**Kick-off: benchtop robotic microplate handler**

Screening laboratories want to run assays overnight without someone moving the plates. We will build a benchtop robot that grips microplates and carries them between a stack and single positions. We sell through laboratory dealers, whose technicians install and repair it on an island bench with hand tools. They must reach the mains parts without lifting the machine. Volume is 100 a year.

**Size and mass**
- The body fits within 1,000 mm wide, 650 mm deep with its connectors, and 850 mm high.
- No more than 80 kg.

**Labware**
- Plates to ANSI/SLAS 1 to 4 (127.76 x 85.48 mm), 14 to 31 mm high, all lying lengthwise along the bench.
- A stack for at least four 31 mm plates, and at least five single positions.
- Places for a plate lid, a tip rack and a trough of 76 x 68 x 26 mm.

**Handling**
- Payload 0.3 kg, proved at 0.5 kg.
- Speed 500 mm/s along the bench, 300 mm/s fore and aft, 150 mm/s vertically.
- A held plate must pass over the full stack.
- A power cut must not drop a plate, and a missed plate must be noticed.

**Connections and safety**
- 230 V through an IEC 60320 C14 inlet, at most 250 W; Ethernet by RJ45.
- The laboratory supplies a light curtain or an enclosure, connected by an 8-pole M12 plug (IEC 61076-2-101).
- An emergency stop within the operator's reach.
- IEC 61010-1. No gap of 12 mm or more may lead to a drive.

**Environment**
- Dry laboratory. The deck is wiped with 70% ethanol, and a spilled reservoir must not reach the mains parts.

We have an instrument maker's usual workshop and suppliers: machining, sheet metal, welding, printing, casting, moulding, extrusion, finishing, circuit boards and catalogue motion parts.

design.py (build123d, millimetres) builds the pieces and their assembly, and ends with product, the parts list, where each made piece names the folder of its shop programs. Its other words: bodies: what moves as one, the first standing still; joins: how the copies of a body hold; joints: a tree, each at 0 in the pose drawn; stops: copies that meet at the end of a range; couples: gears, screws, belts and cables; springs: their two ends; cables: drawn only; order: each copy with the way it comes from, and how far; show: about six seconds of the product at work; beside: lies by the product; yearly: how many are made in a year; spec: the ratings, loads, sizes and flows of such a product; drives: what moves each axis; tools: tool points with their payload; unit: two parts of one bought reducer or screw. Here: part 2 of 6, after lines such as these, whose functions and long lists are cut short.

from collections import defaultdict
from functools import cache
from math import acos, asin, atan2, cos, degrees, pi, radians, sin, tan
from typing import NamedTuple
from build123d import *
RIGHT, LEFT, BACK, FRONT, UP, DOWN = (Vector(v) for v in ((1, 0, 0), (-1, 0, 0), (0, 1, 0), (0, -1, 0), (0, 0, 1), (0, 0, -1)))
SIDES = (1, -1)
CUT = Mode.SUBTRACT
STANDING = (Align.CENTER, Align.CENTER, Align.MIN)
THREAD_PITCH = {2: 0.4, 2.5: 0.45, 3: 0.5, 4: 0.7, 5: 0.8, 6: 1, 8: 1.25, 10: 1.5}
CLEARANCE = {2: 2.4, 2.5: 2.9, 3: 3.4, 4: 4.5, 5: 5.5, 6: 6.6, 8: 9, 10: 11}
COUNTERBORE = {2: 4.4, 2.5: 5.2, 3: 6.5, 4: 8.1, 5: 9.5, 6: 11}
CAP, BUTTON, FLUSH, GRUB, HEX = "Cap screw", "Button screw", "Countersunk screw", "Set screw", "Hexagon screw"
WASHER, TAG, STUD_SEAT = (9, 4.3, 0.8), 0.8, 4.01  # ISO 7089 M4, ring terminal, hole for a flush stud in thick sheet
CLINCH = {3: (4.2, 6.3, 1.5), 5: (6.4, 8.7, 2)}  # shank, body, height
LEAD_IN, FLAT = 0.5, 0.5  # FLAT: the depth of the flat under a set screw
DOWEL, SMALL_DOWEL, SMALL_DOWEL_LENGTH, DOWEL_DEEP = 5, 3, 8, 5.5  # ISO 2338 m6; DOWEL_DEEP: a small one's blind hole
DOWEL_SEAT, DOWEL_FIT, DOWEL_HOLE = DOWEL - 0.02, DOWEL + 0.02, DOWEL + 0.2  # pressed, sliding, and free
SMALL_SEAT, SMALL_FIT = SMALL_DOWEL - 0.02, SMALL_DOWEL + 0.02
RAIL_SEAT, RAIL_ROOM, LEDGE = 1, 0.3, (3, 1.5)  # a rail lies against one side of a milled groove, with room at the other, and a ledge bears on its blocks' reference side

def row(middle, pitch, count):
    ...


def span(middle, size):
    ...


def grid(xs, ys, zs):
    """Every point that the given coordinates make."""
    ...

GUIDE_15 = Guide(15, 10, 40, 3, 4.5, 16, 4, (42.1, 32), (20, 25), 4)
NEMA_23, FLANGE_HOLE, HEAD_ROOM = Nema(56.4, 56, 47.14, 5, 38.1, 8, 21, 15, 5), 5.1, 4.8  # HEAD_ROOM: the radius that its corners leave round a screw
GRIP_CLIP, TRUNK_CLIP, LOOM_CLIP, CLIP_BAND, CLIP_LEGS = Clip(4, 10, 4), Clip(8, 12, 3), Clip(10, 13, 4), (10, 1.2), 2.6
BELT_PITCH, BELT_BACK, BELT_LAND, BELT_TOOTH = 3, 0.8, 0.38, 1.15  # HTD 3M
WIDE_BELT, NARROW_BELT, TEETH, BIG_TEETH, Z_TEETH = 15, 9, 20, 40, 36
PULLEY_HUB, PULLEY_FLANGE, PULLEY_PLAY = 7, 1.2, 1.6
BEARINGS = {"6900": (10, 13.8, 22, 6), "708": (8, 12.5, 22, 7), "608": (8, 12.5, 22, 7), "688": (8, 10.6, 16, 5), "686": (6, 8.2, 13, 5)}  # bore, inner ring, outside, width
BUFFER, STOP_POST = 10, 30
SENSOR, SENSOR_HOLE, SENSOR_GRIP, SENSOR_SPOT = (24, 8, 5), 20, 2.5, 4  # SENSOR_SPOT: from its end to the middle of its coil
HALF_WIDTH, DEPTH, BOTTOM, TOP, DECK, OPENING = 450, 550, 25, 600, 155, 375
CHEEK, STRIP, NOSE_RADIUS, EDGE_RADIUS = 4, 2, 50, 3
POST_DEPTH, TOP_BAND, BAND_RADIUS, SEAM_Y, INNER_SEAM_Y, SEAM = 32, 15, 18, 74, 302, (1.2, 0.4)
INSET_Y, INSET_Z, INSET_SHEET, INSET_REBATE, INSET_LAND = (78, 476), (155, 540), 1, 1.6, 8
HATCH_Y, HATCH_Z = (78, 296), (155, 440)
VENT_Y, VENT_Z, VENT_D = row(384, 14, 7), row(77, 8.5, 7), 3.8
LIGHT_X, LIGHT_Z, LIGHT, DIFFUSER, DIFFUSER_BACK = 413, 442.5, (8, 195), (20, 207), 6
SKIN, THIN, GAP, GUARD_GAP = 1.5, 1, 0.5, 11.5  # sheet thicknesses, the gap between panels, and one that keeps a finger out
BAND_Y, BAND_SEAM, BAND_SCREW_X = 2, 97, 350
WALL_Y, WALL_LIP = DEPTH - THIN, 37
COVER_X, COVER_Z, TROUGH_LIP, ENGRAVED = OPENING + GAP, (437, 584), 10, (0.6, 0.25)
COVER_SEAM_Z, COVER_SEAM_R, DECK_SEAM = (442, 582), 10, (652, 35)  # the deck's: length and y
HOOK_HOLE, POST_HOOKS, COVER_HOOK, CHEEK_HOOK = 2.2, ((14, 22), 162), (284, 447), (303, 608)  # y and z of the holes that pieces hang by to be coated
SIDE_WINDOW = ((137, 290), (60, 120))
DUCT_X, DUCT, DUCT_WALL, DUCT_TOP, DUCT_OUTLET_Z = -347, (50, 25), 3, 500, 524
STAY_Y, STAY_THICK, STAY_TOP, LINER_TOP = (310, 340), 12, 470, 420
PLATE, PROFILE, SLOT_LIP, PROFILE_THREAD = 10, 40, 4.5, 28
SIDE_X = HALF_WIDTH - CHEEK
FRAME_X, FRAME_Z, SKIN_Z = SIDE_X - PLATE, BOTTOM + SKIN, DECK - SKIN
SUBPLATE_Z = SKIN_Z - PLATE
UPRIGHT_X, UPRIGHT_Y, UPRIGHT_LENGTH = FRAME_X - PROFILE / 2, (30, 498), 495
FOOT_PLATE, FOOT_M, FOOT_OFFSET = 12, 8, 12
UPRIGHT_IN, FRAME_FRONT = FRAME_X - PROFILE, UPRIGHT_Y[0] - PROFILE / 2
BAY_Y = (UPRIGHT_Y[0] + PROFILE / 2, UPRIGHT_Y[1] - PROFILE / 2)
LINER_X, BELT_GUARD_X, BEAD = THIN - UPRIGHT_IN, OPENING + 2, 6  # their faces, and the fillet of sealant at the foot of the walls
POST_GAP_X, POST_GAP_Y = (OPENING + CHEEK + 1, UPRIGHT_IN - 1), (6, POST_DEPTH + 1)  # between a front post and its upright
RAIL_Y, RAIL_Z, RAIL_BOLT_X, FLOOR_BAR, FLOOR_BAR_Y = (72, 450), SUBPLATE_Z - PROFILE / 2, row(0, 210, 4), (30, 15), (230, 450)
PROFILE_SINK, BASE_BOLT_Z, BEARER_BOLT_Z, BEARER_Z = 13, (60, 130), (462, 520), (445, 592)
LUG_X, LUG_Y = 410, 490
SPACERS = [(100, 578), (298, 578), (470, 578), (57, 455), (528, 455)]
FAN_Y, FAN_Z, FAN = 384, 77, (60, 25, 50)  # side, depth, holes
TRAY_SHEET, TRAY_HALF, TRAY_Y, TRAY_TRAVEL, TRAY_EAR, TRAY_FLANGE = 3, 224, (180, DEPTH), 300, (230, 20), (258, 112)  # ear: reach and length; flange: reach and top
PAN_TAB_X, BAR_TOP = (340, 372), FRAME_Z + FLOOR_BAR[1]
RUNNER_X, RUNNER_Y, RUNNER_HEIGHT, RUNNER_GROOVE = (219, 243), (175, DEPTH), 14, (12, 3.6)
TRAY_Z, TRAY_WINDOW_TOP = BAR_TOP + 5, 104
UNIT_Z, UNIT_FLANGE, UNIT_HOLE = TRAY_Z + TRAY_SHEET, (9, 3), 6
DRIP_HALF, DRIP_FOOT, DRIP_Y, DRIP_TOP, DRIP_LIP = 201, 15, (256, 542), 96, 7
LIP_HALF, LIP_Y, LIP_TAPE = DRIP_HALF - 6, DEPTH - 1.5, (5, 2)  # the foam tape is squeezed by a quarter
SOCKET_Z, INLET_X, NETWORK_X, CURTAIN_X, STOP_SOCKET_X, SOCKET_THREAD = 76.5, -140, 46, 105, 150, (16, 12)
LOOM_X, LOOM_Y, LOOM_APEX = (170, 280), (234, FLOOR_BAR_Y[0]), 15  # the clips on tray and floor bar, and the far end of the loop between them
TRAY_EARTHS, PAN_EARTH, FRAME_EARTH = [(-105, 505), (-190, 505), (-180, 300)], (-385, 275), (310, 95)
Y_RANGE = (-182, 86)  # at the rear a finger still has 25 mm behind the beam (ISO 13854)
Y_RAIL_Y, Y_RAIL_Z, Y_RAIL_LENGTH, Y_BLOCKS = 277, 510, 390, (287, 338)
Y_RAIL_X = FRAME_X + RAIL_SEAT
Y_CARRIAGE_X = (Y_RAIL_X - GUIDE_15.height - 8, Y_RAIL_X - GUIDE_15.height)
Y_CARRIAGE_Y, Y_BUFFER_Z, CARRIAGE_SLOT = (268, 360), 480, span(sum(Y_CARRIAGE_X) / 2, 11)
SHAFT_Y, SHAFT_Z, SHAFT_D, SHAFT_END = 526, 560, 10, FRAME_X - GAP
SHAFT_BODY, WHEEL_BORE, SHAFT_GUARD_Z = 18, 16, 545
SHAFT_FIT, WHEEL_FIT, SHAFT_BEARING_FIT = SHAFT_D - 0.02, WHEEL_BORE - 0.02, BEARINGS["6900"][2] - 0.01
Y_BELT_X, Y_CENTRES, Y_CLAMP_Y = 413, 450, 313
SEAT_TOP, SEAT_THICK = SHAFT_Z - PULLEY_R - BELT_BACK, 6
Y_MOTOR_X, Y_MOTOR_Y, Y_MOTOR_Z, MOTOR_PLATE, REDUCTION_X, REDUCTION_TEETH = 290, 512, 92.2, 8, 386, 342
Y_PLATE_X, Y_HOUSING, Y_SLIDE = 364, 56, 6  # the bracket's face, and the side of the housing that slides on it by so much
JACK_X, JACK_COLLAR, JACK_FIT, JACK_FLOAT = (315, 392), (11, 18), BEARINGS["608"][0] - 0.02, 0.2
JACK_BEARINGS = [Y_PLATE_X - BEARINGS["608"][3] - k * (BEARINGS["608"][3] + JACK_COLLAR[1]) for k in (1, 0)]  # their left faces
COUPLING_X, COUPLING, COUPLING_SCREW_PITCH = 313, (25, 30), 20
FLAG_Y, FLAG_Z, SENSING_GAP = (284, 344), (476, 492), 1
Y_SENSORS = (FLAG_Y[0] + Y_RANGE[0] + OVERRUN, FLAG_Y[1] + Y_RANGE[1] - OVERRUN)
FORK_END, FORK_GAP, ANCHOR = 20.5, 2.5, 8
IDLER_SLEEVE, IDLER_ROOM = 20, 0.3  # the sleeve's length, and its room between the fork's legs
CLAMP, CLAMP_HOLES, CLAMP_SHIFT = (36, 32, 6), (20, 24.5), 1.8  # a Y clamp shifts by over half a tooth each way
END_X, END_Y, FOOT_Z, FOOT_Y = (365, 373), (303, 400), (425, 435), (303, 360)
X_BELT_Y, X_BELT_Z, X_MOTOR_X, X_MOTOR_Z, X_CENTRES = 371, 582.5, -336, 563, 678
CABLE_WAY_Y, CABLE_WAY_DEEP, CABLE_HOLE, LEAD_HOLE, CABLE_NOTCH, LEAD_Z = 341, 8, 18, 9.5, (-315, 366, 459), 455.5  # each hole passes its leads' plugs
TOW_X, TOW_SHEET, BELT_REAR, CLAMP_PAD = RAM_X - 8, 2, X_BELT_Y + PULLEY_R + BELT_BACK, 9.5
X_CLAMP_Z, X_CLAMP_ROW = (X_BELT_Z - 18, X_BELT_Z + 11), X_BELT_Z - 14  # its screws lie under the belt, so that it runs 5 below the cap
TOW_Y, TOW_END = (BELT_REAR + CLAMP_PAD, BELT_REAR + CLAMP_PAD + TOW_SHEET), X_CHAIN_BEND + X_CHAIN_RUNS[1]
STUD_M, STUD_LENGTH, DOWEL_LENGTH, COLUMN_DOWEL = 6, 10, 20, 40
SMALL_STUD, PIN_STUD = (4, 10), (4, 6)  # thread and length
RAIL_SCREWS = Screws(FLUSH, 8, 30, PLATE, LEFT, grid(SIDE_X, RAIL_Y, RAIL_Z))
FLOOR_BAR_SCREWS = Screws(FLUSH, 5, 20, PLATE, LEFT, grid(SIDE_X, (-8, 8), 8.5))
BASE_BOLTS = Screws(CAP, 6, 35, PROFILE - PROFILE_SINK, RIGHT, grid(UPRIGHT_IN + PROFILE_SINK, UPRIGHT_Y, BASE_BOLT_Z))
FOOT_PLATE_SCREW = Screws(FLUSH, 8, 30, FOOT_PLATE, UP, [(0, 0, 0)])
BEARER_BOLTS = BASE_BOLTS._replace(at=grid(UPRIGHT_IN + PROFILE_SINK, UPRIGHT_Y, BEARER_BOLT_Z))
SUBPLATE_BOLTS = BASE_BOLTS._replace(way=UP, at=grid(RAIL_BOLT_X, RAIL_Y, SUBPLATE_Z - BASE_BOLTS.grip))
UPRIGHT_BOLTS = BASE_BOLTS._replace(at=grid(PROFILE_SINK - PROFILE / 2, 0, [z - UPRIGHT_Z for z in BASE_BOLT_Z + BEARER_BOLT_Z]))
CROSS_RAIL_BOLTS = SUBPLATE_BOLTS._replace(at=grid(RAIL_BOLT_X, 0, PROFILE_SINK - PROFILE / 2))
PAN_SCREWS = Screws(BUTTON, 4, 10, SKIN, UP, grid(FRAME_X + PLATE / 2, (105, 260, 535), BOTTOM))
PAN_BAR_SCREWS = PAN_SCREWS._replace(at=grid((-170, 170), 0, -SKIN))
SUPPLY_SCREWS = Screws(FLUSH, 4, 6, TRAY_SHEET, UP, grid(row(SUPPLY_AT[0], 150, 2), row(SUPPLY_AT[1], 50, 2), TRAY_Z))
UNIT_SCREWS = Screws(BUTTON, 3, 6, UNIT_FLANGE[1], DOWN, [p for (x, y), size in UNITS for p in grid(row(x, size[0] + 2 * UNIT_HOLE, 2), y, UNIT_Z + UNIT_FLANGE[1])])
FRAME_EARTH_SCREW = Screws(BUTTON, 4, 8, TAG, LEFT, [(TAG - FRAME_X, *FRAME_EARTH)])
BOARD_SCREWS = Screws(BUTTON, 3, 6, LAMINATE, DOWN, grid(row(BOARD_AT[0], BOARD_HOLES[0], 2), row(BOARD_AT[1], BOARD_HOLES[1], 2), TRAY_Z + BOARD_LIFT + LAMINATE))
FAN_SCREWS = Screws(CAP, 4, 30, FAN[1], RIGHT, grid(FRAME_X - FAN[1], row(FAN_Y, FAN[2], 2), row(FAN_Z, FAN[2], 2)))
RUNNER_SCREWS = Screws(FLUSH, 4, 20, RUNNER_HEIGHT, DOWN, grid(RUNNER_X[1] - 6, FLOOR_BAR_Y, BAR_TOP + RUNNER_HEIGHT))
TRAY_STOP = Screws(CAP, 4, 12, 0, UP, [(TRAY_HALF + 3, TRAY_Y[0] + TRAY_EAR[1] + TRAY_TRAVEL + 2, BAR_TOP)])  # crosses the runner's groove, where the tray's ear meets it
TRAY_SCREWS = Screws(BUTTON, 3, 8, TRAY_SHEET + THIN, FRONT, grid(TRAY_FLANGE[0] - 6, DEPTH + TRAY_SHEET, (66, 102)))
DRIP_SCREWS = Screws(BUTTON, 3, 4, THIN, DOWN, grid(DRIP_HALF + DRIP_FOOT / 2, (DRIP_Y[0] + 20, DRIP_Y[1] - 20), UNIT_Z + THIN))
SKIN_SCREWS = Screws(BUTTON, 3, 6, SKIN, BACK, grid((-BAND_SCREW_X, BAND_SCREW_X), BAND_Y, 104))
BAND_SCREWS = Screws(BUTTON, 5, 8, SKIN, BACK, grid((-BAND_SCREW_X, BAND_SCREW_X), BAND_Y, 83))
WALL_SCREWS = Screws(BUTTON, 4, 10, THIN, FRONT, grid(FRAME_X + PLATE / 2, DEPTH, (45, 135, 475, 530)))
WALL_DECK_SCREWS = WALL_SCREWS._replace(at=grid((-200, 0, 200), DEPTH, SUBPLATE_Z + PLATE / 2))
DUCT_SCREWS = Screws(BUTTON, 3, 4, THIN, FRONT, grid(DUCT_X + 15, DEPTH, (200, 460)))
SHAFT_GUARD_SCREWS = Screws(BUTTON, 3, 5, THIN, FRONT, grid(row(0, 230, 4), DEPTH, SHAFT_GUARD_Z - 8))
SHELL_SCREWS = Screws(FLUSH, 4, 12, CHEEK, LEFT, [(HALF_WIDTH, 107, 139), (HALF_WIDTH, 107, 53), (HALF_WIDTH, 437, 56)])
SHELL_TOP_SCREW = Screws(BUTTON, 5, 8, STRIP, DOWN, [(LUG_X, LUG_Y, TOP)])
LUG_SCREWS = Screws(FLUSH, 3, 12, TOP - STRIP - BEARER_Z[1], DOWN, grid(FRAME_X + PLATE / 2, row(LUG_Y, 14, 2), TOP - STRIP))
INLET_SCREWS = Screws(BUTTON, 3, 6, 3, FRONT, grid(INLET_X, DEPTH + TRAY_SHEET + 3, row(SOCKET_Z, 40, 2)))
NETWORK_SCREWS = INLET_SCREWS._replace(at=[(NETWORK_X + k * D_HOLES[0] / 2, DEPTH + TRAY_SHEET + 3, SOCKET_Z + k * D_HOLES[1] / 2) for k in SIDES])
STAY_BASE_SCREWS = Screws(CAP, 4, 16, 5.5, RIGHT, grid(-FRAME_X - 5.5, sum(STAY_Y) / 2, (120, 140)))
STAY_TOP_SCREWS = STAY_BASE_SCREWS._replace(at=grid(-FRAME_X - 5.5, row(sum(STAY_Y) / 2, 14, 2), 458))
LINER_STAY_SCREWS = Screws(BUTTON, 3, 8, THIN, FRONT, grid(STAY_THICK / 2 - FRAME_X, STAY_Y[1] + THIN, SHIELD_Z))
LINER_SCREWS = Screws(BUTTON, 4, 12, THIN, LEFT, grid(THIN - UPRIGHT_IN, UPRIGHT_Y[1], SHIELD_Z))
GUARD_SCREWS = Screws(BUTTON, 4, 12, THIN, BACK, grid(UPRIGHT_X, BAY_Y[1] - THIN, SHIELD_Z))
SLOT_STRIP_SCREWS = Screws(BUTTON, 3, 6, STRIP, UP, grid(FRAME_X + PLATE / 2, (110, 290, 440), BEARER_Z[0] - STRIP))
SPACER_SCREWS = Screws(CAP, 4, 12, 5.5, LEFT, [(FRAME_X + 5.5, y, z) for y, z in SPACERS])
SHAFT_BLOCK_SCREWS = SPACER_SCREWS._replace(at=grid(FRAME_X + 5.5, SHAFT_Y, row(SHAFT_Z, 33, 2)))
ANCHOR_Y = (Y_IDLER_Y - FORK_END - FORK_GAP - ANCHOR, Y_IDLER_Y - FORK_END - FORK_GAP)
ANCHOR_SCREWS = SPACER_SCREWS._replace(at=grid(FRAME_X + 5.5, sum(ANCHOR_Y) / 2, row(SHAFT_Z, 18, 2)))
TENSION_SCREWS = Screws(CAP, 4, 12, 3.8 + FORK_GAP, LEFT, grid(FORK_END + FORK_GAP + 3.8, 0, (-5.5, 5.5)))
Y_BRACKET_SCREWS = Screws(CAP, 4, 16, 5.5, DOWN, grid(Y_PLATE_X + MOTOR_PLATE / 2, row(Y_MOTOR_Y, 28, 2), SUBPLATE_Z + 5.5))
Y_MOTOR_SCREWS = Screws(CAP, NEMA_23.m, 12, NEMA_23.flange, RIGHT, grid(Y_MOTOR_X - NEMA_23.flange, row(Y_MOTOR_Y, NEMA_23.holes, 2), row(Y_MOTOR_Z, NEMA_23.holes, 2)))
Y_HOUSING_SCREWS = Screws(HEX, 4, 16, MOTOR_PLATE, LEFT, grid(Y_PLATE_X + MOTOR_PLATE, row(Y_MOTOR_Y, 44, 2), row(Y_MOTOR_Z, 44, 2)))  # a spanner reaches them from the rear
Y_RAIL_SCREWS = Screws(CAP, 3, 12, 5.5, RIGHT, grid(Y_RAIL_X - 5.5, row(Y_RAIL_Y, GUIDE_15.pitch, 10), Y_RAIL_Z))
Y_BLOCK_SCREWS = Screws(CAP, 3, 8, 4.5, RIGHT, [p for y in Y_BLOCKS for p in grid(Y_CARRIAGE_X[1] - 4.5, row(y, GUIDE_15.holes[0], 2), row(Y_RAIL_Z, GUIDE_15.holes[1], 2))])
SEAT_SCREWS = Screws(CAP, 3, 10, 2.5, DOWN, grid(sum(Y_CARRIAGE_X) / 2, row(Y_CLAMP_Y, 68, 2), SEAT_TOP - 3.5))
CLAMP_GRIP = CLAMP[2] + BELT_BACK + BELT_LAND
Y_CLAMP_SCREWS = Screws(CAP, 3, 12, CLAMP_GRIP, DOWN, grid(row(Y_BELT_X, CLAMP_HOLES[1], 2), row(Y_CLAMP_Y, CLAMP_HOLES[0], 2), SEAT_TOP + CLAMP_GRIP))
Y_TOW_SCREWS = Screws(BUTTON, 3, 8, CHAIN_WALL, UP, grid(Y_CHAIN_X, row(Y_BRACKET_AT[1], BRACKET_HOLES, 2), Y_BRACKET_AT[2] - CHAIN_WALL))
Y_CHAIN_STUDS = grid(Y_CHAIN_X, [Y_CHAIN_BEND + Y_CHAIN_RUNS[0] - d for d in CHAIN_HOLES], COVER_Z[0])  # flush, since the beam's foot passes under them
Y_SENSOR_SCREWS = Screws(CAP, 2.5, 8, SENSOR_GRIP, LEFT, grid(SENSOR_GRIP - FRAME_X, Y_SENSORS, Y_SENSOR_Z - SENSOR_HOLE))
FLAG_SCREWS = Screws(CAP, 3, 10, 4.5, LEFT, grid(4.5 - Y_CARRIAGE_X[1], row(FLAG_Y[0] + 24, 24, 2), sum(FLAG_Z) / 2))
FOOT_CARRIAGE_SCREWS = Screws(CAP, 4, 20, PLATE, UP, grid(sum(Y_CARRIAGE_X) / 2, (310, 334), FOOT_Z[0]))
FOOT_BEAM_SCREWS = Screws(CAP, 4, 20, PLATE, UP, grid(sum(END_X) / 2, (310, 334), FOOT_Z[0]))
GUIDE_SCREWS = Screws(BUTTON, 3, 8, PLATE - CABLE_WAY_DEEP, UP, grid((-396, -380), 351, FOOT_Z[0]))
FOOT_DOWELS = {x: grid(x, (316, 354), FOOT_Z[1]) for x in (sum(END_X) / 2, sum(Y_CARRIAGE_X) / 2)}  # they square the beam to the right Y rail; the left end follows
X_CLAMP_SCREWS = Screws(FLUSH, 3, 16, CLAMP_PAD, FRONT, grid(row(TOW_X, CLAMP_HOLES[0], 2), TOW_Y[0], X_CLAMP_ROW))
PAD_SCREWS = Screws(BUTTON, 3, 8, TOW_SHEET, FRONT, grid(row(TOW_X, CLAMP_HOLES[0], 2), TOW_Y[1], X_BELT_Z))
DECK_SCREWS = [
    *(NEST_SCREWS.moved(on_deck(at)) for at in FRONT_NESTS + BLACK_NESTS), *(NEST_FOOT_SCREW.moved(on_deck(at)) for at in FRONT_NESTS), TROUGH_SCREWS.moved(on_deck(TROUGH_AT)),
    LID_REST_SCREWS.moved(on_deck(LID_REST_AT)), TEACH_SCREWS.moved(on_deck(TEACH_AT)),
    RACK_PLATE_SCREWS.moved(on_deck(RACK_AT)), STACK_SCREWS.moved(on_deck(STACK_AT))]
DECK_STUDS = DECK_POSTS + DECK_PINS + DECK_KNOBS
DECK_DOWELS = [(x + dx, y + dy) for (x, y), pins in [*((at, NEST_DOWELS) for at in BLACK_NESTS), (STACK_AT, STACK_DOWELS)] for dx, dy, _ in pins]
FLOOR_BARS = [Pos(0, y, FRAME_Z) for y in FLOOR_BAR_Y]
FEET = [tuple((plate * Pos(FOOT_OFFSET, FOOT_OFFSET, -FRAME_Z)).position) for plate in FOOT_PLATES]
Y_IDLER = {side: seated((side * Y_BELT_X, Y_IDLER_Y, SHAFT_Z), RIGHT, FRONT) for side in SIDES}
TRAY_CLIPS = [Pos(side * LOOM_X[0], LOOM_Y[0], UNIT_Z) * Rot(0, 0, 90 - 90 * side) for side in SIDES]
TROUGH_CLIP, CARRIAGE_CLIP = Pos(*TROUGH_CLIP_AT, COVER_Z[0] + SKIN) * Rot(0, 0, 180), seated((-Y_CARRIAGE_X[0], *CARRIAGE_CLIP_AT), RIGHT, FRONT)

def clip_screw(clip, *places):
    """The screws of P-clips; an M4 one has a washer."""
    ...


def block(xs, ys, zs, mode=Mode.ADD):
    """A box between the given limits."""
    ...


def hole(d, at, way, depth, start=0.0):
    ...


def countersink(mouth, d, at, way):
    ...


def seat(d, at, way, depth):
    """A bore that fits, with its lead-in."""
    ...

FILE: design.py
def tapped(m, at, way, depth, start=0.0, blind=True):
    """A thread at its major diameter; a blind one has its core hole two pitches deeper."""
    hole(m, at, way, depth, start)
    if blind:
        hole(round(m - THREAD_PITCH[m], 1), at, way, depth + 2 * THREAD_PITCH[m], start)


def passage(screws, sink=0.0):
    """Clearance holes for a set of screws, counterbored by sink."""
    hole(CLEARANCE[screws.m], screws.at, screws.way, screws.grip)
    if screws.kind == FLUSH:
        countersink(2.24 * screws.m, CLEARANCE[screws.m], screws.at, screws.way)
    if sink:
        hole(COUNTERBORE[screws.m], screws.at, -screws.way, sink)


def threads(screws, through=0.0):
    """Tapped holes for a set of screws: blind, or through a wall of that thickness."""
    tapped(screws.m, screws.at, screws.way, through or screws.length - screws.grip + 1.5 * THREAD_PITCH[screws.m], screws.grip, not through)


def dowelled(d, at, way, depth=DOWEL_DEEP):
    """Reamed holes for dowels."""
    hole(d, at, way, depth)


def outline(*corners):
    """A sketch through corners (u, v), rounded where they are (u, v, radius)."""
    with BuildSketch() as shape:
        Polygon(*[c[:2] for c in corners], align=None)
        for u, v, radius in (c for c in corners if len(c) == 3):
            fillet(shape.vertices().sort_by_distance((u, v, 0))[0], radius)
    return shape.sketch


def window(us, vs, radius):
    return Pos(sum(us) / 2, sum(vs) / 2) * Sketch(outline(*[(i * (us[1] - us[0]) / 2, j * (vs[1] - vs[0]) / 2, radius) for i, j in ((-1, -1), (1, -1), (1, 1), (-1, 1))]).faces())


def slots(at, width, length, angle=0):
    with BuildSketch() as shape:
        with Locations(*at):
            SlotOverall(length, width, rotation=angle)
    return shape.sketch


def folded(path, thick, radius):
    """The section of a folded sheet: path is its outside, going anticlockwise round the bends; radius lies inside them."""
    points = [Vector(p) for p in path]
    normals = [UP.cross((b - a).normalized()) for a, b in zip(points, points[1:])]
    mitres = [normals[0], *((a + b) / (1 + a.dot(b)) for a, b in zip(normals, normals[1:])), normals[-1]]
    inside = [p + n * thick for p, n in zip(points, mitres)]

    def face(line, r):
        return [(p.X, p.Y) if k in (0, len(line) - 1) else (p.X, p.Y, r) for k, p in enumerate(line)]
    return outline(*face(points, radius + thick), *face(inside, radius)[::-1])


def slab(sketch, axis, limits, mode=Mode.ADD):
    """Extrudes a sketch between two limits on an axis. Its (u, v) are (y, z) along x, (x, z) along y and (x, y) along z."""
    plane, way = {"x": (Plane.YZ, RIGHT), "y": (Plane.XZ, BACK), "z": (Plane.XY, UP)}[axis]
    extrude(Pos(way * min(limits)) * (plane * sketch), amount=abs(limits[1] - limits[0]), dir=way, mode=mode)


def turned(*corners):
    """Revolves corners (radius, z) about the z axis."""
    revolve(Plane.XZ * outline(*corners), Axis.Z)


def hand(side):
    """Turns a piece that was drawn for the right side into that for the left."""
    if side < 0:
        mirror(about=Plane.YZ, mode=Mode.REPLACE)


# ---- Frame ----
@cache
def profile_section():
    """40 mm T-slot profile, slot 8, with an M8 core hole."""
    half = [(21, 4), (20 - SLOT_LIP, 4), (20 - SLOT_LIP, 6.8), (17.8, 6.8), (17.8, 11), (12.7, 11), (7.8, 6.1)]
    with BuildSketch() as section:
        RectangleRounded(PROFILE, PROFILE, 3)
        Circle(3.4, mode=CUT)
        with PolarLocations(0, 4):
            Polygon(*half, *[(u, -v) for u, v in half[::-1]], align=None, mode=CUT)
        with GridLocations(31, 31, 2, 2):
            RectangleRounded(5.4, 5.4, 1.2, mode=CUT)
    return section.sketch


def make_upright():
    with BuildPart() as upright:
        slab(profile_section(), "z", (0, UPRIGHT_LENGTH))
        passage(UPRIGHT_BOLTS, PROFILE_SINK)
        tapped(FOOT_PLATE_SCREW.m, [(0, 0, 0)], UP, PROFILE_THREAD, blind=False)
    return upright.part


def make_foot_plate():
    with BuildPart() as plate:
        slab(window(span(0, PROFILE), span(0, PROFILE), 1), "z", (0, FOOT_PLATE))
        passage(FOOT_PLATE_SCREW)
        tapped(FOOT_M, [(FOOT_OFFSET, FOOT_OFFSET, 0)], UP, FOOT_PLATE, blind=False)
    return plate.part


def make_cross_rail():
    with BuildPart() as rail:
        slab(profile_section(), "x", (-FRAME_X, FRAME_X))
        passage(CROSS_RAIL_BOLTS, PROFILE_SINK)
        for side in SIDES:
            tapped(8, [(side * FRAME_X, 0, 0)], LEFT * side, PROFILE_THREAD, blind=False)
    return rail.part


def make_floor_bar():
    with BuildPart() as bar:
        Box(2 * FRAME_X, *FLOOR_BAR, align=STANDING)
        for side in SIDES:
            threads(FLOOR_BAR_SCREWS.on(side))
        threads(PAN_BAR_SCREWS)
        tapped(4, grid([side * x for side in SIDES for x in (RUNNER_SCREWS.at[0][0], LOOM_X[1] + LOOM_CLIP.reach)], 0, FLOOR_BAR[1]), DOWN, 8)  # runners and clips
    return bar.part


def side_plate(side):
    with BuildPart() as plate:
        block((FRAME_X, SIDE_X), (FRAME_FRONT, WALL_Y), (FRAME_Z, SKIN_Z))
        slab(window(*SIDE_WINDOW, 6), "x", (FRAME_X, SIDE_X), CUT)
        slab(window((VENT_Y[0] - 4, VENT_Y[-1] + 4), (VENT_Z[0] - 6, VENT_Z[-1] + 6), 6), "x", (SIDE_X - 4, SIDE_X), CUT)  # plenum behind the vents
        hole(FAN[0] - 4, [(FRAME_X, FAN_Y, FAN_Z)], RIGHT, PLATE)
        passage(RAIL_SCREWS)
        for place in FLOOR_BARS:
            passage(FLOOR_BAR_SCREWS.moved(place))
        for screws in (BASE_BOLTS, SHELL_SCREWS):
            threads(screws, PLATE)
        threads(PAN_SCREWS)
        threads(WALL_SCREWS)
        if side > 0:
            threads(FAN_SCREWS, PLATE)
        else:
            passage(STAY_BASE_SCREWS.on(-1), PLATE)
            threads(FRAME_EARTH_SCREW.on(-1), PLATE)
        hand(side)
    return plate.part


def make_right_side_plate():
    return side_plate(1)


def make_left_side_plate():
    return side_plate(-1)


def rail_groove(guide, u, v, length, turn=0):
    """The sketch of a rail's seat. The rail is pushed against the side opposite its blocks' ledge; the round corners lie beyond its ends."""
    return Pos(u, v) * Rot(0, 0, turn) * window(span(0, length + 12), (-guide.width / 2, guide.width / 2 + RAIL_ROOM), 5.5)


def bearer(side):
    low, high = BEARER_Z
    with BuildPart() as plate:
        slab(outline((FRAME_FRONT, low), (WALL_Y, low), (WALL_Y, high), (FRAME_FRONT + 30, high), (FRAME_FRONT, high - 30)), "x", (FRAME_X, SIDE_X))
        for y in row(Y_RAIL_Y, 124, 3):
            slab(window(span(y, 112), (Y_RAIL_Z + 16, Y_RAIL_Z + 58), 8), "x", (FRAME_X, SIDE_X), CUT)
        for ys in ((130, 280), (345, 412)):
            slab(window(ys, (low + 12, Y_RAIL_Z - 16), 8), "x", (FRAME_X, SIDE_X), CUT)
        slab(rail_groove(GUIDE_15, Y_RAIL_Y, Y_RAIL_Z, Y_RAIL_LENGTH), "x", (FRAME_X, Y_RAIL_X), CUT)
        threads(BEARER_BOLTS, PLATE)
        threads(Y_RAIL_SCREWS, PLATE)
        threads(WALL_SCREWS)
        threads(LUG_SCREWS)
        threads(SLOT_STRIP_SCREWS)
        for screws in (SPACER_SCREWS, SHAFT_BLOCK_SCREWS, ANCHOR_SCREWS):
            passage(screws, PLATE)
        if side < 0:
            passage(STAY_TOP_SCREWS.on(-1), PLATE)
            threads(Y_SENSOR_SCREWS.on(-1), PLATE)
        hand(side)
    return plate.part


def make_right_bearer():
    return bearer(1)


def make_left_bearer():
    return bearer(-1)


SUBPLATE_WINDOWS = [((-300, 80), (342, 420)), ((-300, 340), (482, 528)), ((-350, -200), (222, 322)), ((-120, -36), (84, 180)), ((68, 152), (84, 180)), ((240, 314), (92, 200)),
                    ((-160, -88), (200, 322)), ((68, 152), (200, 322)), ((238, 322), (220, 420)), ((-305, -215), (92, 150))]


def make_subplate():
    edge, front = OPENING - 1, BAND_Y + 3.5
    with BuildPart() as plate:
        block((-edge, edge), (front, WALL_Y), (SUBPLATE_Z, SKIN_Z))
        for xs, ys in SUBPLATE_WINDOWS:
            slab(window(xs, ys, 8), "z", (SUBPLATE_Z, SKIN_Z), CUT)
        slab(window(span(DUCT_X, 40), (WALL_Y - 22, WALL_Y + 10), 6), "z", (SUBPLATE_Z, SKIN_Z), CUT)  # cable way
        threads(SUBPLATE_BOLTS, PLATE)
        tapped(4, [(x, y, SKIN_Z) for screws in DECK_SCREWS for x, y, _ in screws.at], DOWN, PLATE, blind=False)
        tapped(STUD_M, [(x, y, SKIN_Z) for x, y in DECK_STUDS], DOWN, PLATE, blind=False)
        seat(DOWEL_SEAT, [(x, y, SKIN_Z) for x, y in DECK_DOWELS], DOWN, PLATE)
        passage(Y_BRACKET_SCREWS, PLATE)
        threads(WALL_DECK_SCREWS)
    return plate.part


def make_deck_skin():
    """The deck, with the upper front band folded from it and a sill under each side housing. Its holes are sealed with silicone as their screws, studs and dowels go in."""
    edge, sill = OPENING - GAP, (BAY_Y[0] + 1, BAY_Y[1] - 2)
    with BuildPart() as skin:
        slab(folded([(WALL_Y - GAP, DECK), (BAND_Y, DECK), (BAND_Y, BAND_SEAM + 0.75)], SKIN, SKIN), "x", (-edge, edge))
        block((GAP - SIDE_X, SIDE_X - GAP), sill, (SKIN_Z, DECK))
        block((-POST_GAP_X[1], 0), (sill[1], WALL_Y - GAP), (SKIN_Z, DECK))
        block((0, BELT_GUARD_X + THIN), (sill[1], WALL_Y - GAP), (SKIN_Z, DECK))
        block(span(0, 2 * POST_GAP_X[1]), (POST_GAP_Y[1], sill[0]), (SKIN_Z, DECK))
        block(span(0, DECK_SEAM[0]), span(DECK_SEAM[1], ENGRAVED[0]), (DECK - ENGRAVED[1], DECK), CUT)  # seam
        for side in SIDES:
            block([side * x for x in POST_GAP_X], POST_GAP_Y, (SKIN_Z, DECK))
        block((-SIDE_X, STAY_THICK + GAP - FRAME_X), (STAY_Y[0] - GAP, STAY_Y[1] + GAP), (SKIN_Z, DECK), CUT)
        slab(window(span(DUCT_X, 40), (WALL_Y - 22, WALL_Y + 10), 6), "z", (SKIN_Z, DECK), CUT)
        hole(CLEARANCE[4], [(x, y, DECK) for screws in DECK_SCREWS for x, y, _ in screws.at], DOWN, SKIN)
        hole(CLEARANCE[STUD_M], [(x, y, DECK) for x, y in DECK_STUDS + DECK_DOWELS], DOWN, SKIN)
        passage(SKIN_SCREWS)
    return skin.part


def make_deck_seal():
    """One fillet of sealant from sill to sill, along stay, liner, duct, rear wall and belt guard. A spill can only leave forward and sideways, away from the electrics."""
    stay, (left, right), duct, guard = STAY_THICK - FRAME_X, span(DUCT_X, DUCT[0]), WALL_Y - DUCT[1], BAY_Y[1] - THIN
    way = [(GAP - SIDE_X, STAY_Y[0]), (stay, STAY_Y[0]), (stay, STAY_Y[1]), (LINER_X, STAY_Y[1]), (LINER_X, WALL_Y), (left, WALL_Y), (left, duct), (right, duct), (right, WALL_Y),
           (BELT_GUARD_X, WALL_Y), (BELT_GUARD_X, guard), (SIDE_X - GAP, guard)]
    with BuildPart() as bead:
        with BuildLine():
            Polyline(*[(x, y, DECK) for x, y in way])
        with BuildSketch(Plane.YZ.offset(way[0][0])):
            Polygon((STAY_Y[0] - BEAD, DECK), (STAY_Y[0], DECK), (STAY_Y[0], DECK + BEAD), align=None)
        sweep(transition=Transition.RIGHT)
    return bead.part


def make_lower_band():
    with BuildPart() as band:
        slab(folded([(BAND_Y, BAND_SEAM - 0.75), (BAND_Y, BOTTOM - SKIN), (BAND_Y + 14, BOTTOM - SKIN)], SKIN, SKIN), "x", span(0, 2 * (OPENING - GAP)))
        passage(BAND_SCREWS)
    return band.part


def make_bottom_pan():
    """Two tabs rise from its front edge, and take the screws of both bands."""
    front, back, ear, edge, top = BAND_Y + SKIN, WALL_Y - GAP, OPENING + CHEEK + 1, SIDE_X - GAP, 112
    with BuildPart() as pan:
        slab(folded([(front, top), (front, BOTTOM), (back, BOTTOM)], SKIN, SKIN), "x", span(0, 2 * PAN_TAB_X[1]))
        block(span(0, 2 * PAN_TAB_X[0]), (0, front + 3 * SKIN), (BOTTOM, top), CUT)
        block((-edge, edge), (POST_DEPTH + 1, back), (BOTTOM, FRAME_Z))
        for side in SIDES:
            block((side * ear, side * edge), (front, POST_DEPTH + 1), (BOTTOM, FRAME_Z))
            passage(PAN_SCREWS.on(side))
            hole(9, TRAY_STOP.on(side).at, DOWN, BAR_TOP)  # the tray's stop screw passes
        hole(CLEARANCE[FOOT_M], FEET, UP, SKIN, BOTTOM)
        for place in FLOOR_BARS:
            passage(PAN_BAR_SCREWS.moved(place))
        for screws in (SKIN_SCREWS, BAND_SCREWS):
            hole(CLINCH[screws.m][0], screws.at, BACK, SKIN, screws.grip)
        hole(4, [(*PAN_EARTH, BOTTOM)], UP, SKIN)  # flush stud
    return pan.part


def make_runner():
    """Its groove carries the tray and holds it down. The holes stand at both ends, so that it serves both sides."""
    with BuildPart() as runner:
        block(RUNNER_X, span(0, RUNNER_Y[1] - RUNNER_Y[0]), (BAR_TOP, BAR_TOP + RUNNER_HEIGHT))
        block((RUNNER_X[0], RUNNER_X[0] + RUNNER_GROOVE[0]), span(0, DEPTH), (TRAY_Z, TRAY_Z + RUNNER_GROOVE[1]), CUT)
        for end in SIDES:
            fixings, stop = (s._replace(at=[(x, end * (y - sum(RUNNER_Y) / 2), z) for x, y, z in s.at]) for s in (RUNNER_SCREWS, TRAY_STOP))
            passage(fixings)
            threads(stop, RUNNER_HEIGHT)
    return runner.part


TRAY_WINDOWS = [((-118, -2), (278, 342)), ((25, 95), (255, 365)), ((-135, -15), (385, 475)), ((-70, 185), (495, 525))]

def make_electrics_tray():
    """Slides in two runners until its ears meet the stop screws, with the whole drip cover outside the wall. Its flange is the service panel, and closes the rear wall."""
    (front, back), (reach, top), flange = TRAY_Y, TRAY_FLANGE, (DEPTH, DEPTH + TRAY_SHEET)
    with BuildPart() as tray:
        slab(folded([(front, TRAY_Z), (flange[1], TRAY_Z), (flange[1], top)], TRAY_SHEET, TRAY_SHEET), "x", span(0, 2 * (RUNNER_X[0] - 2)))
        block(span(0, 2 * TRAY_HALF), (front, back - 10), (TRAY_Z, UNIT_Z))
        block(span(0, 2 * TRAY_EAR[0]), (front, front + TRAY_EAR[1]), (TRAY_Z, UNIT_Z))
        slab(window((-reach, reach), (BAR_TOP + RUNNER_HEIGHT + 3, top), 4), "y", flange)
        for xs, ys in TRAY_WINDOWS:
            slab(window(xs, ys, 8), "z", (TRAY_Z, UNIT_Z), CUT)
        slab(window(span(INLET_X, 47.5), span(SOCKET_Z, 27.5), 1), "y", flange, CUT)  # IEC 60320 C14 module
        hole(24, [(NETWORK_X, DEPTH, SOCKET_Z)], BACK, TRAY_SHEET)  # D-size socket
        hole(SOCKET_THREAD[0] + 0.3, grid((CURTAIN_X, STOP_SOCKET_X), DEPTH, SOCKET_Z), BACK, TRAY_SHEET)  # IEC 61076-2-101 sockets
        slab(slots([(x, SOCKET_Z) for x in row(-45, 9, 12)], 3.5, 28, 90), "y", flange, CUT)  # air inlet
        for screws in (SUPPLY_SCREWS, TRAY_SCREWS, TRAY_SCREWS.on(-1)):
            passage(screws)
        for screws in (UNIT_SCREWS, DRIP_SCREWS, DRIP_SCREWS.on(-1), INLET_SCREWS, NETWORK_SCREWS, clip_screw(LOOM_CLIP, *TRAY_CLIPS)):
            threads(screws, TRAY_SHEET)
        hole(CLINCH[3][0], [(x, y, TRAY_Z) for x, y, _ in BOARD_SCREWS.at], UP, TRAY_SHEET)
        hole(STUD_SEAT, [(*at, TRAY_Z) for at in TRAY_EARTHS], UP, TRAY_SHEET)  # flush studs
    return tray.part


def make_drip_cover():
    """A roof without holes over the supply and the mains wiring; it is open toward the front, and its lip presses a foam tape on the tray's flange."""
    leg, toe, knee, under = DRIP_HALF - THIN, DRIP_HALF + DRIP_FOOT, UNIT_Z + 20, DRIP_TOP - THIN
    with BuildPart() as cover:
        slab(folded([(DRIP_HALF, knee), (DRIP_HALF, DRIP_TOP), (-DRIP_HALF, DRIP_TOP), (-DRIP_HALF, knee)], THIN, THIN), "y", DRIP_Y)
        slab(folded([(leg, knee), (leg, UNIT_Z), (toe, UNIT_Z)], THIN, THIN), "y", DRIP_Y)
        slab(folded([(-toe, UNIT_Z), (-leg, UNIT_Z), (-leg, knee)], THIN, THIN), "y", DRIP_Y)
        slab(folded([(DRIP_Y[1], under), (LIP_Y, under), (LIP_Y, DRIP_TOP + DRIP_LIP)], THIN, THIN), "x", span(0, 2 * LIP_HALF))
        for side in SIDES:
            passage(DRIP_SCREWS.on(side))
    return cover.part


def make_lip_seal():
    top = DRIP_TOP + DRIP_LIP
    with BuildPart() as tape:
        block(span(0, 2 * LIP_HALF), (LIP_Y, LIP_Y + LIP_TAPE[1]), (top - LIP_TAPE[0], top))
    return tape.part


def make_rear_wall():
    edge = OPENING - GAP
    with BuildPart() as wall:
        slab(folded([(DEPTH, BOTTOM), (DEPTH, TOP), (DEPTH - WALL_LIP, TOP)], THIN, THIN), "x", (-edge, edge))
        block((GAP - SIDE_X, SIDE_X - GAP), (WALL_Y, DEPTH), (BOTTOM, TOP - 6))
        slab(window(span(0, 2 * (RUNNER_X[1] + 2)), (BAR_TOP, TRAY_WINDOW_TOP), 1.5), "y", (WALL_Y, DEPTH), CUT)  # the runners' ends lie on its sill
        for side in SIDES:
            block((side * (edge + 2), side * (SIDE_X - GAP)), (WALL_Y, DEPTH), (TOP - 6, TOP - STRIP - GAP))
            passage(WALL_SCREWS.on(side))
            hole(CLINCH[3][0], TRAY_SCREWS.on(side).at, FRONT, THIN, TRAY_SHEET)
        for screws in (WALL_DECK_SCREWS, DUCT_SCREWS, SHAFT_GUARD_SCREWS):
            passage(screws)
    return wall.part


def make_shaft_guard():
    """With the rear wall and its lip, it shuts the cross shaft in."""
    front, middle, floor = DEPTH - WALL_LIP + GAP, SHAFT_Y, SHAFT_GUARD_Z
    with BuildPart() as guard:
        slab(folded([(front, TOP - THIN - GAP), (front, floor), (middle, floor)], THIN, THIN), "x", span(0, 2 * (OPENING - 1)))
        slab(folded([(WALL_Y, floor - 14), (WALL_Y, floor + THIN), (middle, floor + THIN)], THIN, THIN), "x", span(0, 2 * (OPENING - 1)))
        hole(CLINCH[3][0], SHAFT_GUARD_SCREWS.at, FRONT, THIN, SHAFT_GUARD_SCREWS.grip)
    return guard.part


def make_cable_duct():
    xs, ys = span(DUCT_X, DUCT[0]), (WALL_Y - DUCT[1], WALL_Y)
    with BuildPart() as duct:
        block(xs, ys, (DECK + GAP, DUCT_TOP))
        block(span(DUCT_X, DUCT[0] - 2 * DUCT_WALL), (ys[0] + DUCT_WALL, ys[1] - DUCT_WALL), (DECK, DUCT_TOP), CUT)
        threads(DUCT_SCREWS, DUCT_WALL)
    return duct.part


def make_stay():
    with BuildPart() as stay:
        block((-FRAME_X, STAY_THICK - FRAME_X), STAY_Y, (110, STAY_TOP))
        threads(STAY_BASE_SCREWS, STAY_THICK)
        threads(STAY_TOP_SCREWS, STAY_THICK)
        threads(LINER_STAY_SCREWS)
    return stay.part


def make_liner():
    with BuildPart() as liner:
        slab(folded([(1 - FRAME_X, STAY_Y[1]), (LINER_X, STAY_Y[1]), (LINER_X, WALL_Y - 1)], THIN, THIN), "z", (DECK + GAP, LINER_TOP))
        block((LINER_X - THIN, LINER_X), (BAY_Y[1], WALL_Y - 1), (LINER_TOP, COVER_Z[0] - GAP))
        passage(LINER_STAY_SCREWS)
        passage(LINER_SCREWS)
    return liner.part


def make_belt_guard():
    front = BAY_Y[1] - THIN
    with BuildPart() as guard:
        slab(folded([(BELT_GUARD_X, WALL_Y - 1), (BELT_GUARD_X, front), (UPRIGHT_X + 12, front)], THIN, THIN), "z", (DECK + GAP, COVER_Z[0] - GAP))
        passage(GUARD_SCREWS)
    return guard.part


# ---- Side shells: a rolled strip, TIG-welded between two cheeks and ground flush ----
def shell_strip(side):
    with BuildPart() as strip:
        slab(folded([(DEPTH, TOP), (0, TOP), (0, BOTTOM)], STRIP, NOSE_RADIUS - STRIP), "x", (OPENING + CHEEK, SIDE_X))
        passage(SHELL_TOP_SCREW)
        if side > 0:
            slab(slots([(LIGHT_X, LIGHT_Z)], LIGHT[0] + 0.8, LIGHT[1] + 0.8, 90), "y", (0, STRIP), CUT)
        hand(side)
    return strip.part


def make_right_shell_strip():
    return shell_strip(1)


def make_left_shell_strip():
    return shell_strip(-1)


def outer_cheek(side):
    through = (SIDE_X, HALF_WIDTH)
    with BuildPart() as cheek:
        slab(outline((0, BOTTOM, 6), (DEPTH, BOTTOM, 6), (DEPTH, TOP, 6), (0, TOP, NOSE_RADIUS)), "x", through)
        fillet(cheek.faces().sort_by(Axis.X)[-1].edges(), EDGE_RADIUS)
        if side > 0:
            slab(window(INSET_Y, INSET_Z, 8), "x", (HALF_WIDTH - INSET_REBATE, HALF_WIDTH), CUT)
            slab(window(*[(a + INSET_LAND, b - INSET_LAND) for a, b in (INSET_Y, INSET_Z)], 6), "x", through, CUT)
        else:
            slab(window(HATCH_Y, HATCH_Z, 8), "x", through, CUT)
        slab(slots([(SEAM_Y, (BOTTOM + TOP) / 2)], SEAM[0], TOP - BOTTOM - 8, 90), "x", (HALF_WIDTH - SEAM[1], HALF_WIDTH), CUT)  # seam behind the post
        hole(VENT_D, grid(SIDE_X, VENT_Y, VENT_Z), RIGHT, CHEEK)
        passage(SHELL_SCREWS)
        hand(side)
    return cheek.part


def make_right_outer_cheek():
    return outer_cheek(1)


def make_left_outer_cheek():
    return outer_cheek(-1)


def inner_cheek(side):
    end, under = WALL_Y - GAP, TOP - TOP_BAND
    with BuildPart() as cheek:
        slab(outline((0, BOTTOM), (POST_DEPTH, BOTTOM), (POST_DEPTH, under, BAND_RADIUS), (end, under), (end, TOP), (0, TOP, NOSE_RADIUS)), "x", (OPENING, OPENING + CHEEK))
        rim = cheek.faces().sort_by(Axis.X)[0].edges()
        fillet(rim.filter_by(lambda edge: edge.bounding_box().min.Y < 0.1 and edge.length > POST_DEPTH + 1 or edge.center().Z > TOP - 0.1), EDGE_RADIUS)
        slab(slots([(INNER_SEAM_Y, under + (TOP_BAND - EDGE_RADIUS) / 2)], SEAM[0], TOP_BAND - EDGE_RADIUS - 1, 90), "x", (OPENING, OPENING + SEAM[1]), CUT)  # seam in the top band
        hole(HOOK_HOLE, grid(OPENING, *POST_HOOKS), RIGHT, CHEEK)
        hand(side)
    return cheek.part


def make_right_inner_cheek():
    return inner_cheek(1)


def make_left_inner_cheek():
    return inner_cheek(-1)


def make_side_inset():
    floor = HALF_WIDTH - INSET_REBATE
    with BuildPart() as inset:
        slab(window(*[(a + 0.8, b - 0.8) for a, b in (INSET_Y, INSET_Z)], 7.2), "x", (floor, floor + INSET_SHEET))
    return inset.part


def make_diffuser():
    with BuildPart() as diffuser:
        slab(window(span(LIGHT_X, DIFFUSER[0]), span(LIGHT_Z, DIFFUSER[1]), 3), "y", (STRIP, DIFFUSER_BACK))
        slab(slots([(LIGHT_X, LIGHT_Z)], *LIGHT, 90), "y", (-GAP, STRIP))
    return diffuser.part


def make_shell_lug():
    with BuildPart() as lug:
        slab(window((LUG_X - 10, SIDE_X - 0.2), span(LUG_Y, 24), 2), "z", (BEARER_Z[1], TOP - STRIP))
        passage(LUG_SCREWS)
        threads(SHELL_TOP_SCREW, LUG_SCREWS.grip)
    return lug.part


def inner_cover(side):
    """Grey cover over a Y drive. Its flange is the trough of the cable chain, and ends in a lip at the carriage's slot."""
    (low, high), through = COVER_Z, (COVER_X, COVER_X + SKIN)
    front, back, flange = POST_DEPTH + 1, WALL_Y - 1, (BAY_Y[0] + 1, BAY_Y[1] - 4)
    with BuildPart() as cover:
        slab(outline((front, low + 5), (back, low + 5), (back, high), (front, high, BAND_RADIUS - 1)), "x", through)
        slab(slots([(SHAFT_Y, high)], SHAFT_BODY + 4, 2 * (high - SHAFT_Z) + SHAFT_BODY + 4, 90), "x", through, CUT)  # the cross shaft lifts out
        slab(folded([(COVER_X, low + 10), (COVER_X, low), (POST_GAP_X[1], low)], SKIN, SKIN), "y", (front, flange[1] if side > 0 else back))
        block(POST_GAP_X, POST_GAP_Y, (low, low + SKIN))
        slab(folded([(POST_GAP_X[1], low), (CARRIAGE_SLOT[0] - TROUGH_LIP, low), (CARRIAGE_SLOT[0], low + TROUGH_LIP)], SKIN, SKIN), "y", flange)
        slab(folded([(COVER_HOOK[0] + 4, COVER_SEAM_Z[0]), *[(INNER_SEAM_Y + 2, z) for z in COVER_SEAM_Z]], ENGRAVED[0], COVER_SEAM_R), "x", (COVER_X, COVER_X + ENGRAVED[1]), CUT)  # seam
        hole(HOOK_HOLE, [(COVER_X, *COVER_HOOK)], RIGHT, SKIN)
        hole(4, [(COVER_X, y, z) for y, z in SPACERS], RIGHT, SKIN)  # flush studs
        if side < 0:
            hole(3, [(-x, y, z) for x, y, z in Y_CHAIN_STUDS], UP, SKIN)
            hole(CLINCH[3][0], clip_screw(TRUNK_CLIP, TROUGH_CLIP).on(-1).at, DOWN, SKIN, CLIP_LEGS)
            slab(slots([(back, DUCT_OUTLET_Z - 1)], GUARD_GAP, 56), "x", through, CUT)  # cable way
        else:
            block(through, (flange[1] + 2, back), (low, low + 5))
            slab(slots([(X_BELT_Y, high)], 8, 20, 90), "x", through, CUT)  # a key reaches the X belt's tensioner
        hand(side)
    return cover.part


def make_right_inner_cover():
    return inner_cover(1)


def make_left_inner_cover():
    return inner_cover(-1)


def slot_strip(side):
    """With the inner cover's lip, it narrows the Y carriage's slot to less than a finger."""
    heights = (BEARER_Z[0] - STRIP, BEARER_Z[0])
    with BuildPart() as strip:
        block((CARRIAGE_SLOT[1], SIDE_X - GAP), (BAY_Y[0] + 1, BAY_Y[1] - 2 * THIN), heights)
        passage(SLOT_STRIP_SCREWS)
        if side < 0:  # the stay and the sensors' leads pass
            for ys in ((STAY_Y[0] - GAP, STAY_Y[1] + GAP), *(span(y, 4) for y in Y_SENSORS)):
                block((CARRIAGE_SLOT[1], FRAME_X + GAP), ys, heights, CUT)
        hand(side)
    return strip.part


def make_right_slot_strip():
    return slot_strip(1)


def make_left_slot_strip():
    return slot_strip(-1)


SPACER_D, SPACER_LENGTH = 8, FRAME_X - COVER_X - SKIN


def make_cover_spacer():
    with BuildPart() as spacer:
        Cylinder(SPACER_D / 2, SPACER_LENGTH, align=STANDING)
        chamfer(spacer.edges().filter_by(GeomType.CIRCLE), LEAD_IN)
        tapped(SMALL_STUD[0], [(0, 0, 0)], UP, SMALL_STUD[1])
        tapped(SMALL_STUD[0], [(0, 0, SPACER_LENGTH)], DOWN, SMALL_STUD[1])
    return spacer.part


# ---- Y drive ----
def make_y_motor_bracket():
    """The drive housing slides on it to tension the belt; the slot's sides keep the bearings in."""
    through = (Y_PLATE_X, Y_PLATE_X + MOTOR_PLATE)
    with BuildPart() as bracket:
        block(through, span(Y_MOTOR_Y, 60), (Y_MOTOR_Z - 34, SUBPLATE_Z))
        slab(slots([(Y_MOTOR_Y, Y_MOTOR_Z)], 16, 16 + Y_SLIDE, 90), "x", through, CUT)
        slab(slots([p[1:] for p in Y_HOUSING_SCREWS.at], CLEARANCE[4], CLEARANCE[4] + Y_SLIDE, 90), "x", through, CUT)
        threads(Y_BRACKET_SCREWS)
    return bracket.part


def make_y_drive_housing():
    """Its two bearings take the belt's pull, so that the motor only turns a coupling."""
    left, right, floor = [(Y_MOTOR_X, Y_MOTOR_Y, Y_MOTOR_Z)], [(Y_PLATE_X, Y_MOTOR_Y, Y_MOTOR_Z)], JACK_BEARINGS[0] - JACK_FLOAT
    with BuildPart() as housing:
        slab(window(span(Y_MOTOR_Y, Y_HOUSING), span(Y_MOTOR_Z, Y_HOUSING), 2), "x", (Y_MOTOR_X, Y_PLATE_X))
        seat(NEMA_23.pilot + 0.1, left, RIGHT, 2.5)
        hole(COUPLING[0] + 5, left, RIGHT, floor - 2 - Y_MOTOR_X)
        seat(BEARINGS["608"][2], right, LEFT, Y_PLATE_X - floor)
        hole(18, right, LEFT, Y_PLATE_X - Y_MOTOR_X)
        hole(CLEARANCE[6], grid(row(COUPLING_X, COUPLING_SCREW_PITCH, 2), Y_MOTOR_Y, Y_MOTOR_Z), UP, Y_HOUSING)  # the coupling's set screws pass
        threads(Y_MOTOR_SCREWS)
        threads(Y_HOUSING_SCREWS)
    return housing.part


def hub_screw_height(width):
    """From the middle of a pulley's belt to its set screws."""
    return (width + PULLEY_PLAY) / 2 + PULLEY_FLANGE + 2.5


WHEEL_SHOULDER, PULLEY_SHOULDER = (x - (width + PULLEY_PLAY) / 2 - PULLEY_FLANGE for x, width in ((REDUCTION_X, NARROW_BELT), (Y_BELT_X, WIDE_BELT)))
SHAFT_FLATS = [(WHEEL_BORE, span(REDUCTION_X + hub_screw_height(NARROW_BELT), 6)), *((SHAFT_D, span(side * (Y_BELT_X + hub_screw_height(WIDE_BELT)), 6)) for side in SIDES)]


def make_cross_shaft():
    """Stiff enough to slope its bearings under 0.15 degrees at the belts' full pull. Wheel and pulleys stand against shoulders, each with a set screw on a flat."""
    half = [(SHAFT_BODY / 2, WHEEL_SHOULDER), (WHEEL_FIT / 2, WHEEL_SHOULDER), (WHEEL_FIT / 2, PULLEY_SHOULDER - LEAD_IN), (WHEEL_FIT / 2 - LEAD_IN, PULLEY_SHOULDER), (SHAFT_FIT / 2, PULLEY_SHOULDER),
            (SHAFT_FIT / 2, SHAFT_END - LEAD_IN), (SHAFT_FIT / 2 - LEAD_IN, SHAFT_END), (0, SHAFT_END)]
    with BuildPart() as shaft:
        turned(*[(r, -z) for r, z in half[::-1]], *half)
        for d, zs in SHAFT_FLATS:
            block((d / 2 - FLAT, d), span(0, d), zs, CUT)
    return shaft.part


JACK_SHOULDERS = (JACK_BEARINGS[0] + BEARINGS["608"][3], JACK_BEARINGS[1])
JACK_FLATS = [span(x, 6) for x in (COUPLING_X + COUPLING_SCREW_PITCH / 2, REDUCTION_X - hub_screw_height(NARROW_BELT))]


def make_jackshaft():
    """Carries the Y motor's pulley. A bearing stands against each side of its collar."""
    r, collar, (left, right) = JACK_FIT / 2, JACK_COLLAR[0] / 2, JACK_X
    with BuildPart() as shaft:
        turned((0, left), (r - LEAD_IN, left), (r, left + LEAD_IN), (r, JACK_SHOULDERS[0]), *[(collar, z) for z in JACK_SHOULDERS], (r, JACK_SHOULDERS[1]), (r, right - LEAD_IN), (r - LEAD_IN, right), (0, right))
        for zs in JACK_FLATS:
            block((NEMA_23.shaft / 2 - FLAT, collar), span(0, JACK_FIT), zs, CUT)
    return shaft.part


SHAFT_SEAT = BEARINGS["6900"][3] + GAP


def make_shaft_block():
    with BuildPart() as housing:
        slab(window(span(0, 30), span(0, 43), 4), "z", (0, 8))
        seat(SHAFT_BEARING_FIT, [(0, 0, 0)], UP, SHAFT_SEAT)
        hole(18, [(0, 0, 0)], UP, 8)
        tapped(4, [(0, z - SHAFT_Z, 0) for _, _, z in SHAFT_BLOCK_SCREWS.at], UP, 8, blind=False)
    return housing.part


def make_idler_fork():
    leg = (IDLER_SLEEVE + IDLER_ROOM) / 2
    with BuildPart() as fork:
        slab(outline((-7, -14), (FORK_END, -14), (FORK_END, 14), (-7, 14), (-7, leg), (13.5, leg, 2.8), (13.5, -leg, 2.8), (-7, -leg)), "y", span(0, 20))
        hole(DOWEL_SEAT, [(0, 0, 14)], DOWN, 28)
        threads(TENSION_SCREWS, 7)
    return fork.part


def make_idler_anchor():
    with BuildPart() as anchor:
        block((Y_BELT_X - 14, FRAME_X), ANCHOR_Y, span(SHAFT_Z, 28))
        passage(TENSION_SCREWS.moved(Y_IDLER[1]), ANCHOR)
        threads(ANCHOR_SCREWS)
    return anchor.part


def y_carriage(side):
    (front, back), blocks = Y_CARRIAGE_Y, Y_RAIL_Z + GUIDE_15.block[1] / 2
    with BuildPart() as plate:
        slab(outline((front, 460), (FOOT_Y[0], FOOT_Z[1]), (back, FOOT_Z[1]), (back, SEAT_TOP - SEAT_THICK), (front, SEAT_TOP - SEAT_THICK)), "x", Y_CARRIAGE_X)
        block((Y_CARRIAGE_X[1], Y_CARRIAGE_X[1] + LEDGE[1]), Y_CARRIAGE_Y, (blocks, blocks + LEDGE[0]))
        slab(window((BAY_Y[1] - STOP_POST - BUFFER - Y_RANGE[1], back + 10), span(Y_BUFFER_Z, 18), 3.5), "x", Y_CARRIAGE_X, CUT)  # the rear buffer strikes here
        slab(window((front - 10, BAY_Y[0] + STOP_POST + BUFFER - Y_RANGE[0]), span(Y_BUFFER_Z, 18), 3.5), "x", Y_CARRIAGE_X, CUT)  # and the front one here
        if side < 0:
            slab(window((CABLE_WAY_Y, back + 10), (FOOT_Z[0], Y_BUFFER_Z - 5.5), 3.5), "x", Y_CARRIAGE_X, CUT)  # the cables pass the slot here
            passage(FLAG_SCREWS.on(-1), 8)
            threads(clip_screw(TRUNK_CLIP, CARRIAGE_CLIP).on(-1))
        else:
            dowelled(SMALL_FIT, FOOT_DOWELS[sum(Y_CARRIAGE_X) / 2], UP)
        passage(Y_BLOCK_SCREWS, 8)
        threads(SEAT_SCREWS)
        threads(FOOT_CARRIAGE_SCREWS)
        hand(side)
    return plate.part


def make_right_y_carriage():
    return y_carriage(1)


def make_left_y_carriage():
    return y_carriage(-1)


def make_y_flag():
    """Its front end covers the home sensor, and its rear end the far one."""
    with BuildPart() as flag:
        block((SENSOR[2] + SENSING_GAP - FRAME_X, -Y_CARRIAGE_X[1]), FLAG_Y, FLAG_Z)
        threads(FLAG_SCREWS, FRAME_X - Y_CARRIAGE_X[1])
    return flag.part


def belt_seat(side):
    with BuildPart() as plate:
        slab(window((Y_BELT_X - (16 if side > 0 else 32), Y_BELT_X + 16), span(Y_CLAMP_Y, 82), 3), "z", (SEAT_TOP - SEAT_THICK, SEAT_TOP))
        passage(SEAT_SCREWS, SEAT_THICK)
        threads(Y_CLAMP_SCREWS, SEAT_THICK)
        if side < 0:
            threads(Y_TOW_SCREWS.on(-1), SEAT_THICK)
        hand(side)
    return plate.part


def make_right_belt_seat():
    return belt_seat(1)


def make_left_belt_seat():
    return belt_seat(-1)


def belt_grip(ys):
    """A clamp that grips both ends of an open belt by six teeth each."""
    land = BELT_BACK + BELT_LAND
    block(span(0, CLAMP[0]), ys, (0, CLAMP_GRIP))
    block(span(0, CLAMP[0]), span(0, WIDE_BELT + 3), (0, land), CUT)
    slab(slots([(x, 0) for x in row(0, BELT_PITCH, 12)], 2.2, WIDE_BELT + 2.4, 90), "z", (0, land + 1.3), CUT)


def make_y_belt_clamp():
    """Its slots let each belt lie where its pulley puts it: both clamps are tightened last, with the beam square."""
    with BuildPart() as clamp:
        belt_grip(span(0, CLAMP[1]))
        slab(slots([p[:2] for p in grid(row(0, CLAMP_HOLES[0], 2), row(0, CLAMP_HOLES[1], 2), 0)], CLEARANCE[3], CLEARANCE[3] + 2 * CLAMP_SHIFT), "z", (0, CLAMP_GRIP), CUT)
    return clamp.part


def make_x_belt_clamp():
    with BuildPart() as clamp:
        belt_grip([z - X_BELT_Z for z in X_CLAMP_Z])
        tapped(X_CLAMP_SCREWS.m, grid(row(0, CLAMP_HOLES[0], 2), X_CLAMP_ROW - X_BELT_Z, 0), UP, CLAMP_GRIP, blind=False)
    return clamp.part


def make_clamp_pad():
    """Screwed to the clamp, it closes the X belt before the covers go on. The tow arm is screwed to its back."""
    with BuildPart() as pad:
        slab(window(span(TOW_X, CLAMP[0]), X_CLAMP_Z, 1), "y", (BELT_REAR, TOW_Y[0]))
        passage(X_CLAMP_SCREWS)
        threads(PAD_SCREWS, CLAMP_PAD)
    return pad.part


def beam_foot(side):
    """Reaches from the beam under the inner cover to the Y carriage."""
    with BuildPart() as foot:
        block((END_X[0], Y_CARRIAGE_X[1]), FOOT_Y, FOOT_Z)
        passage(FOOT_CARRIAGE_SCREWS)
        passage(FOOT_BEAM_SCREWS)
        if side < 0:
            block((END_X[0], Y_CARRIAGE_X[1]), (CABLE_WAY_Y, FOOT_Y[1]), (FOOT_Z[1] - CABLE_WAY_DEEP, FOOT_Z[1]), CUT)
            passage(GUIDE_SCREWS.on(-1))
        else:
            dowelled(SMALL_SEAT, sum(FOOT_DOWELS.values(), []), DOWN, PLATE)
        hand(side)
    return foot.part


def make_right_beam_foot():
    return beam_foot(1)


def make_left_beam_foot():
    return beam_foot(-1)
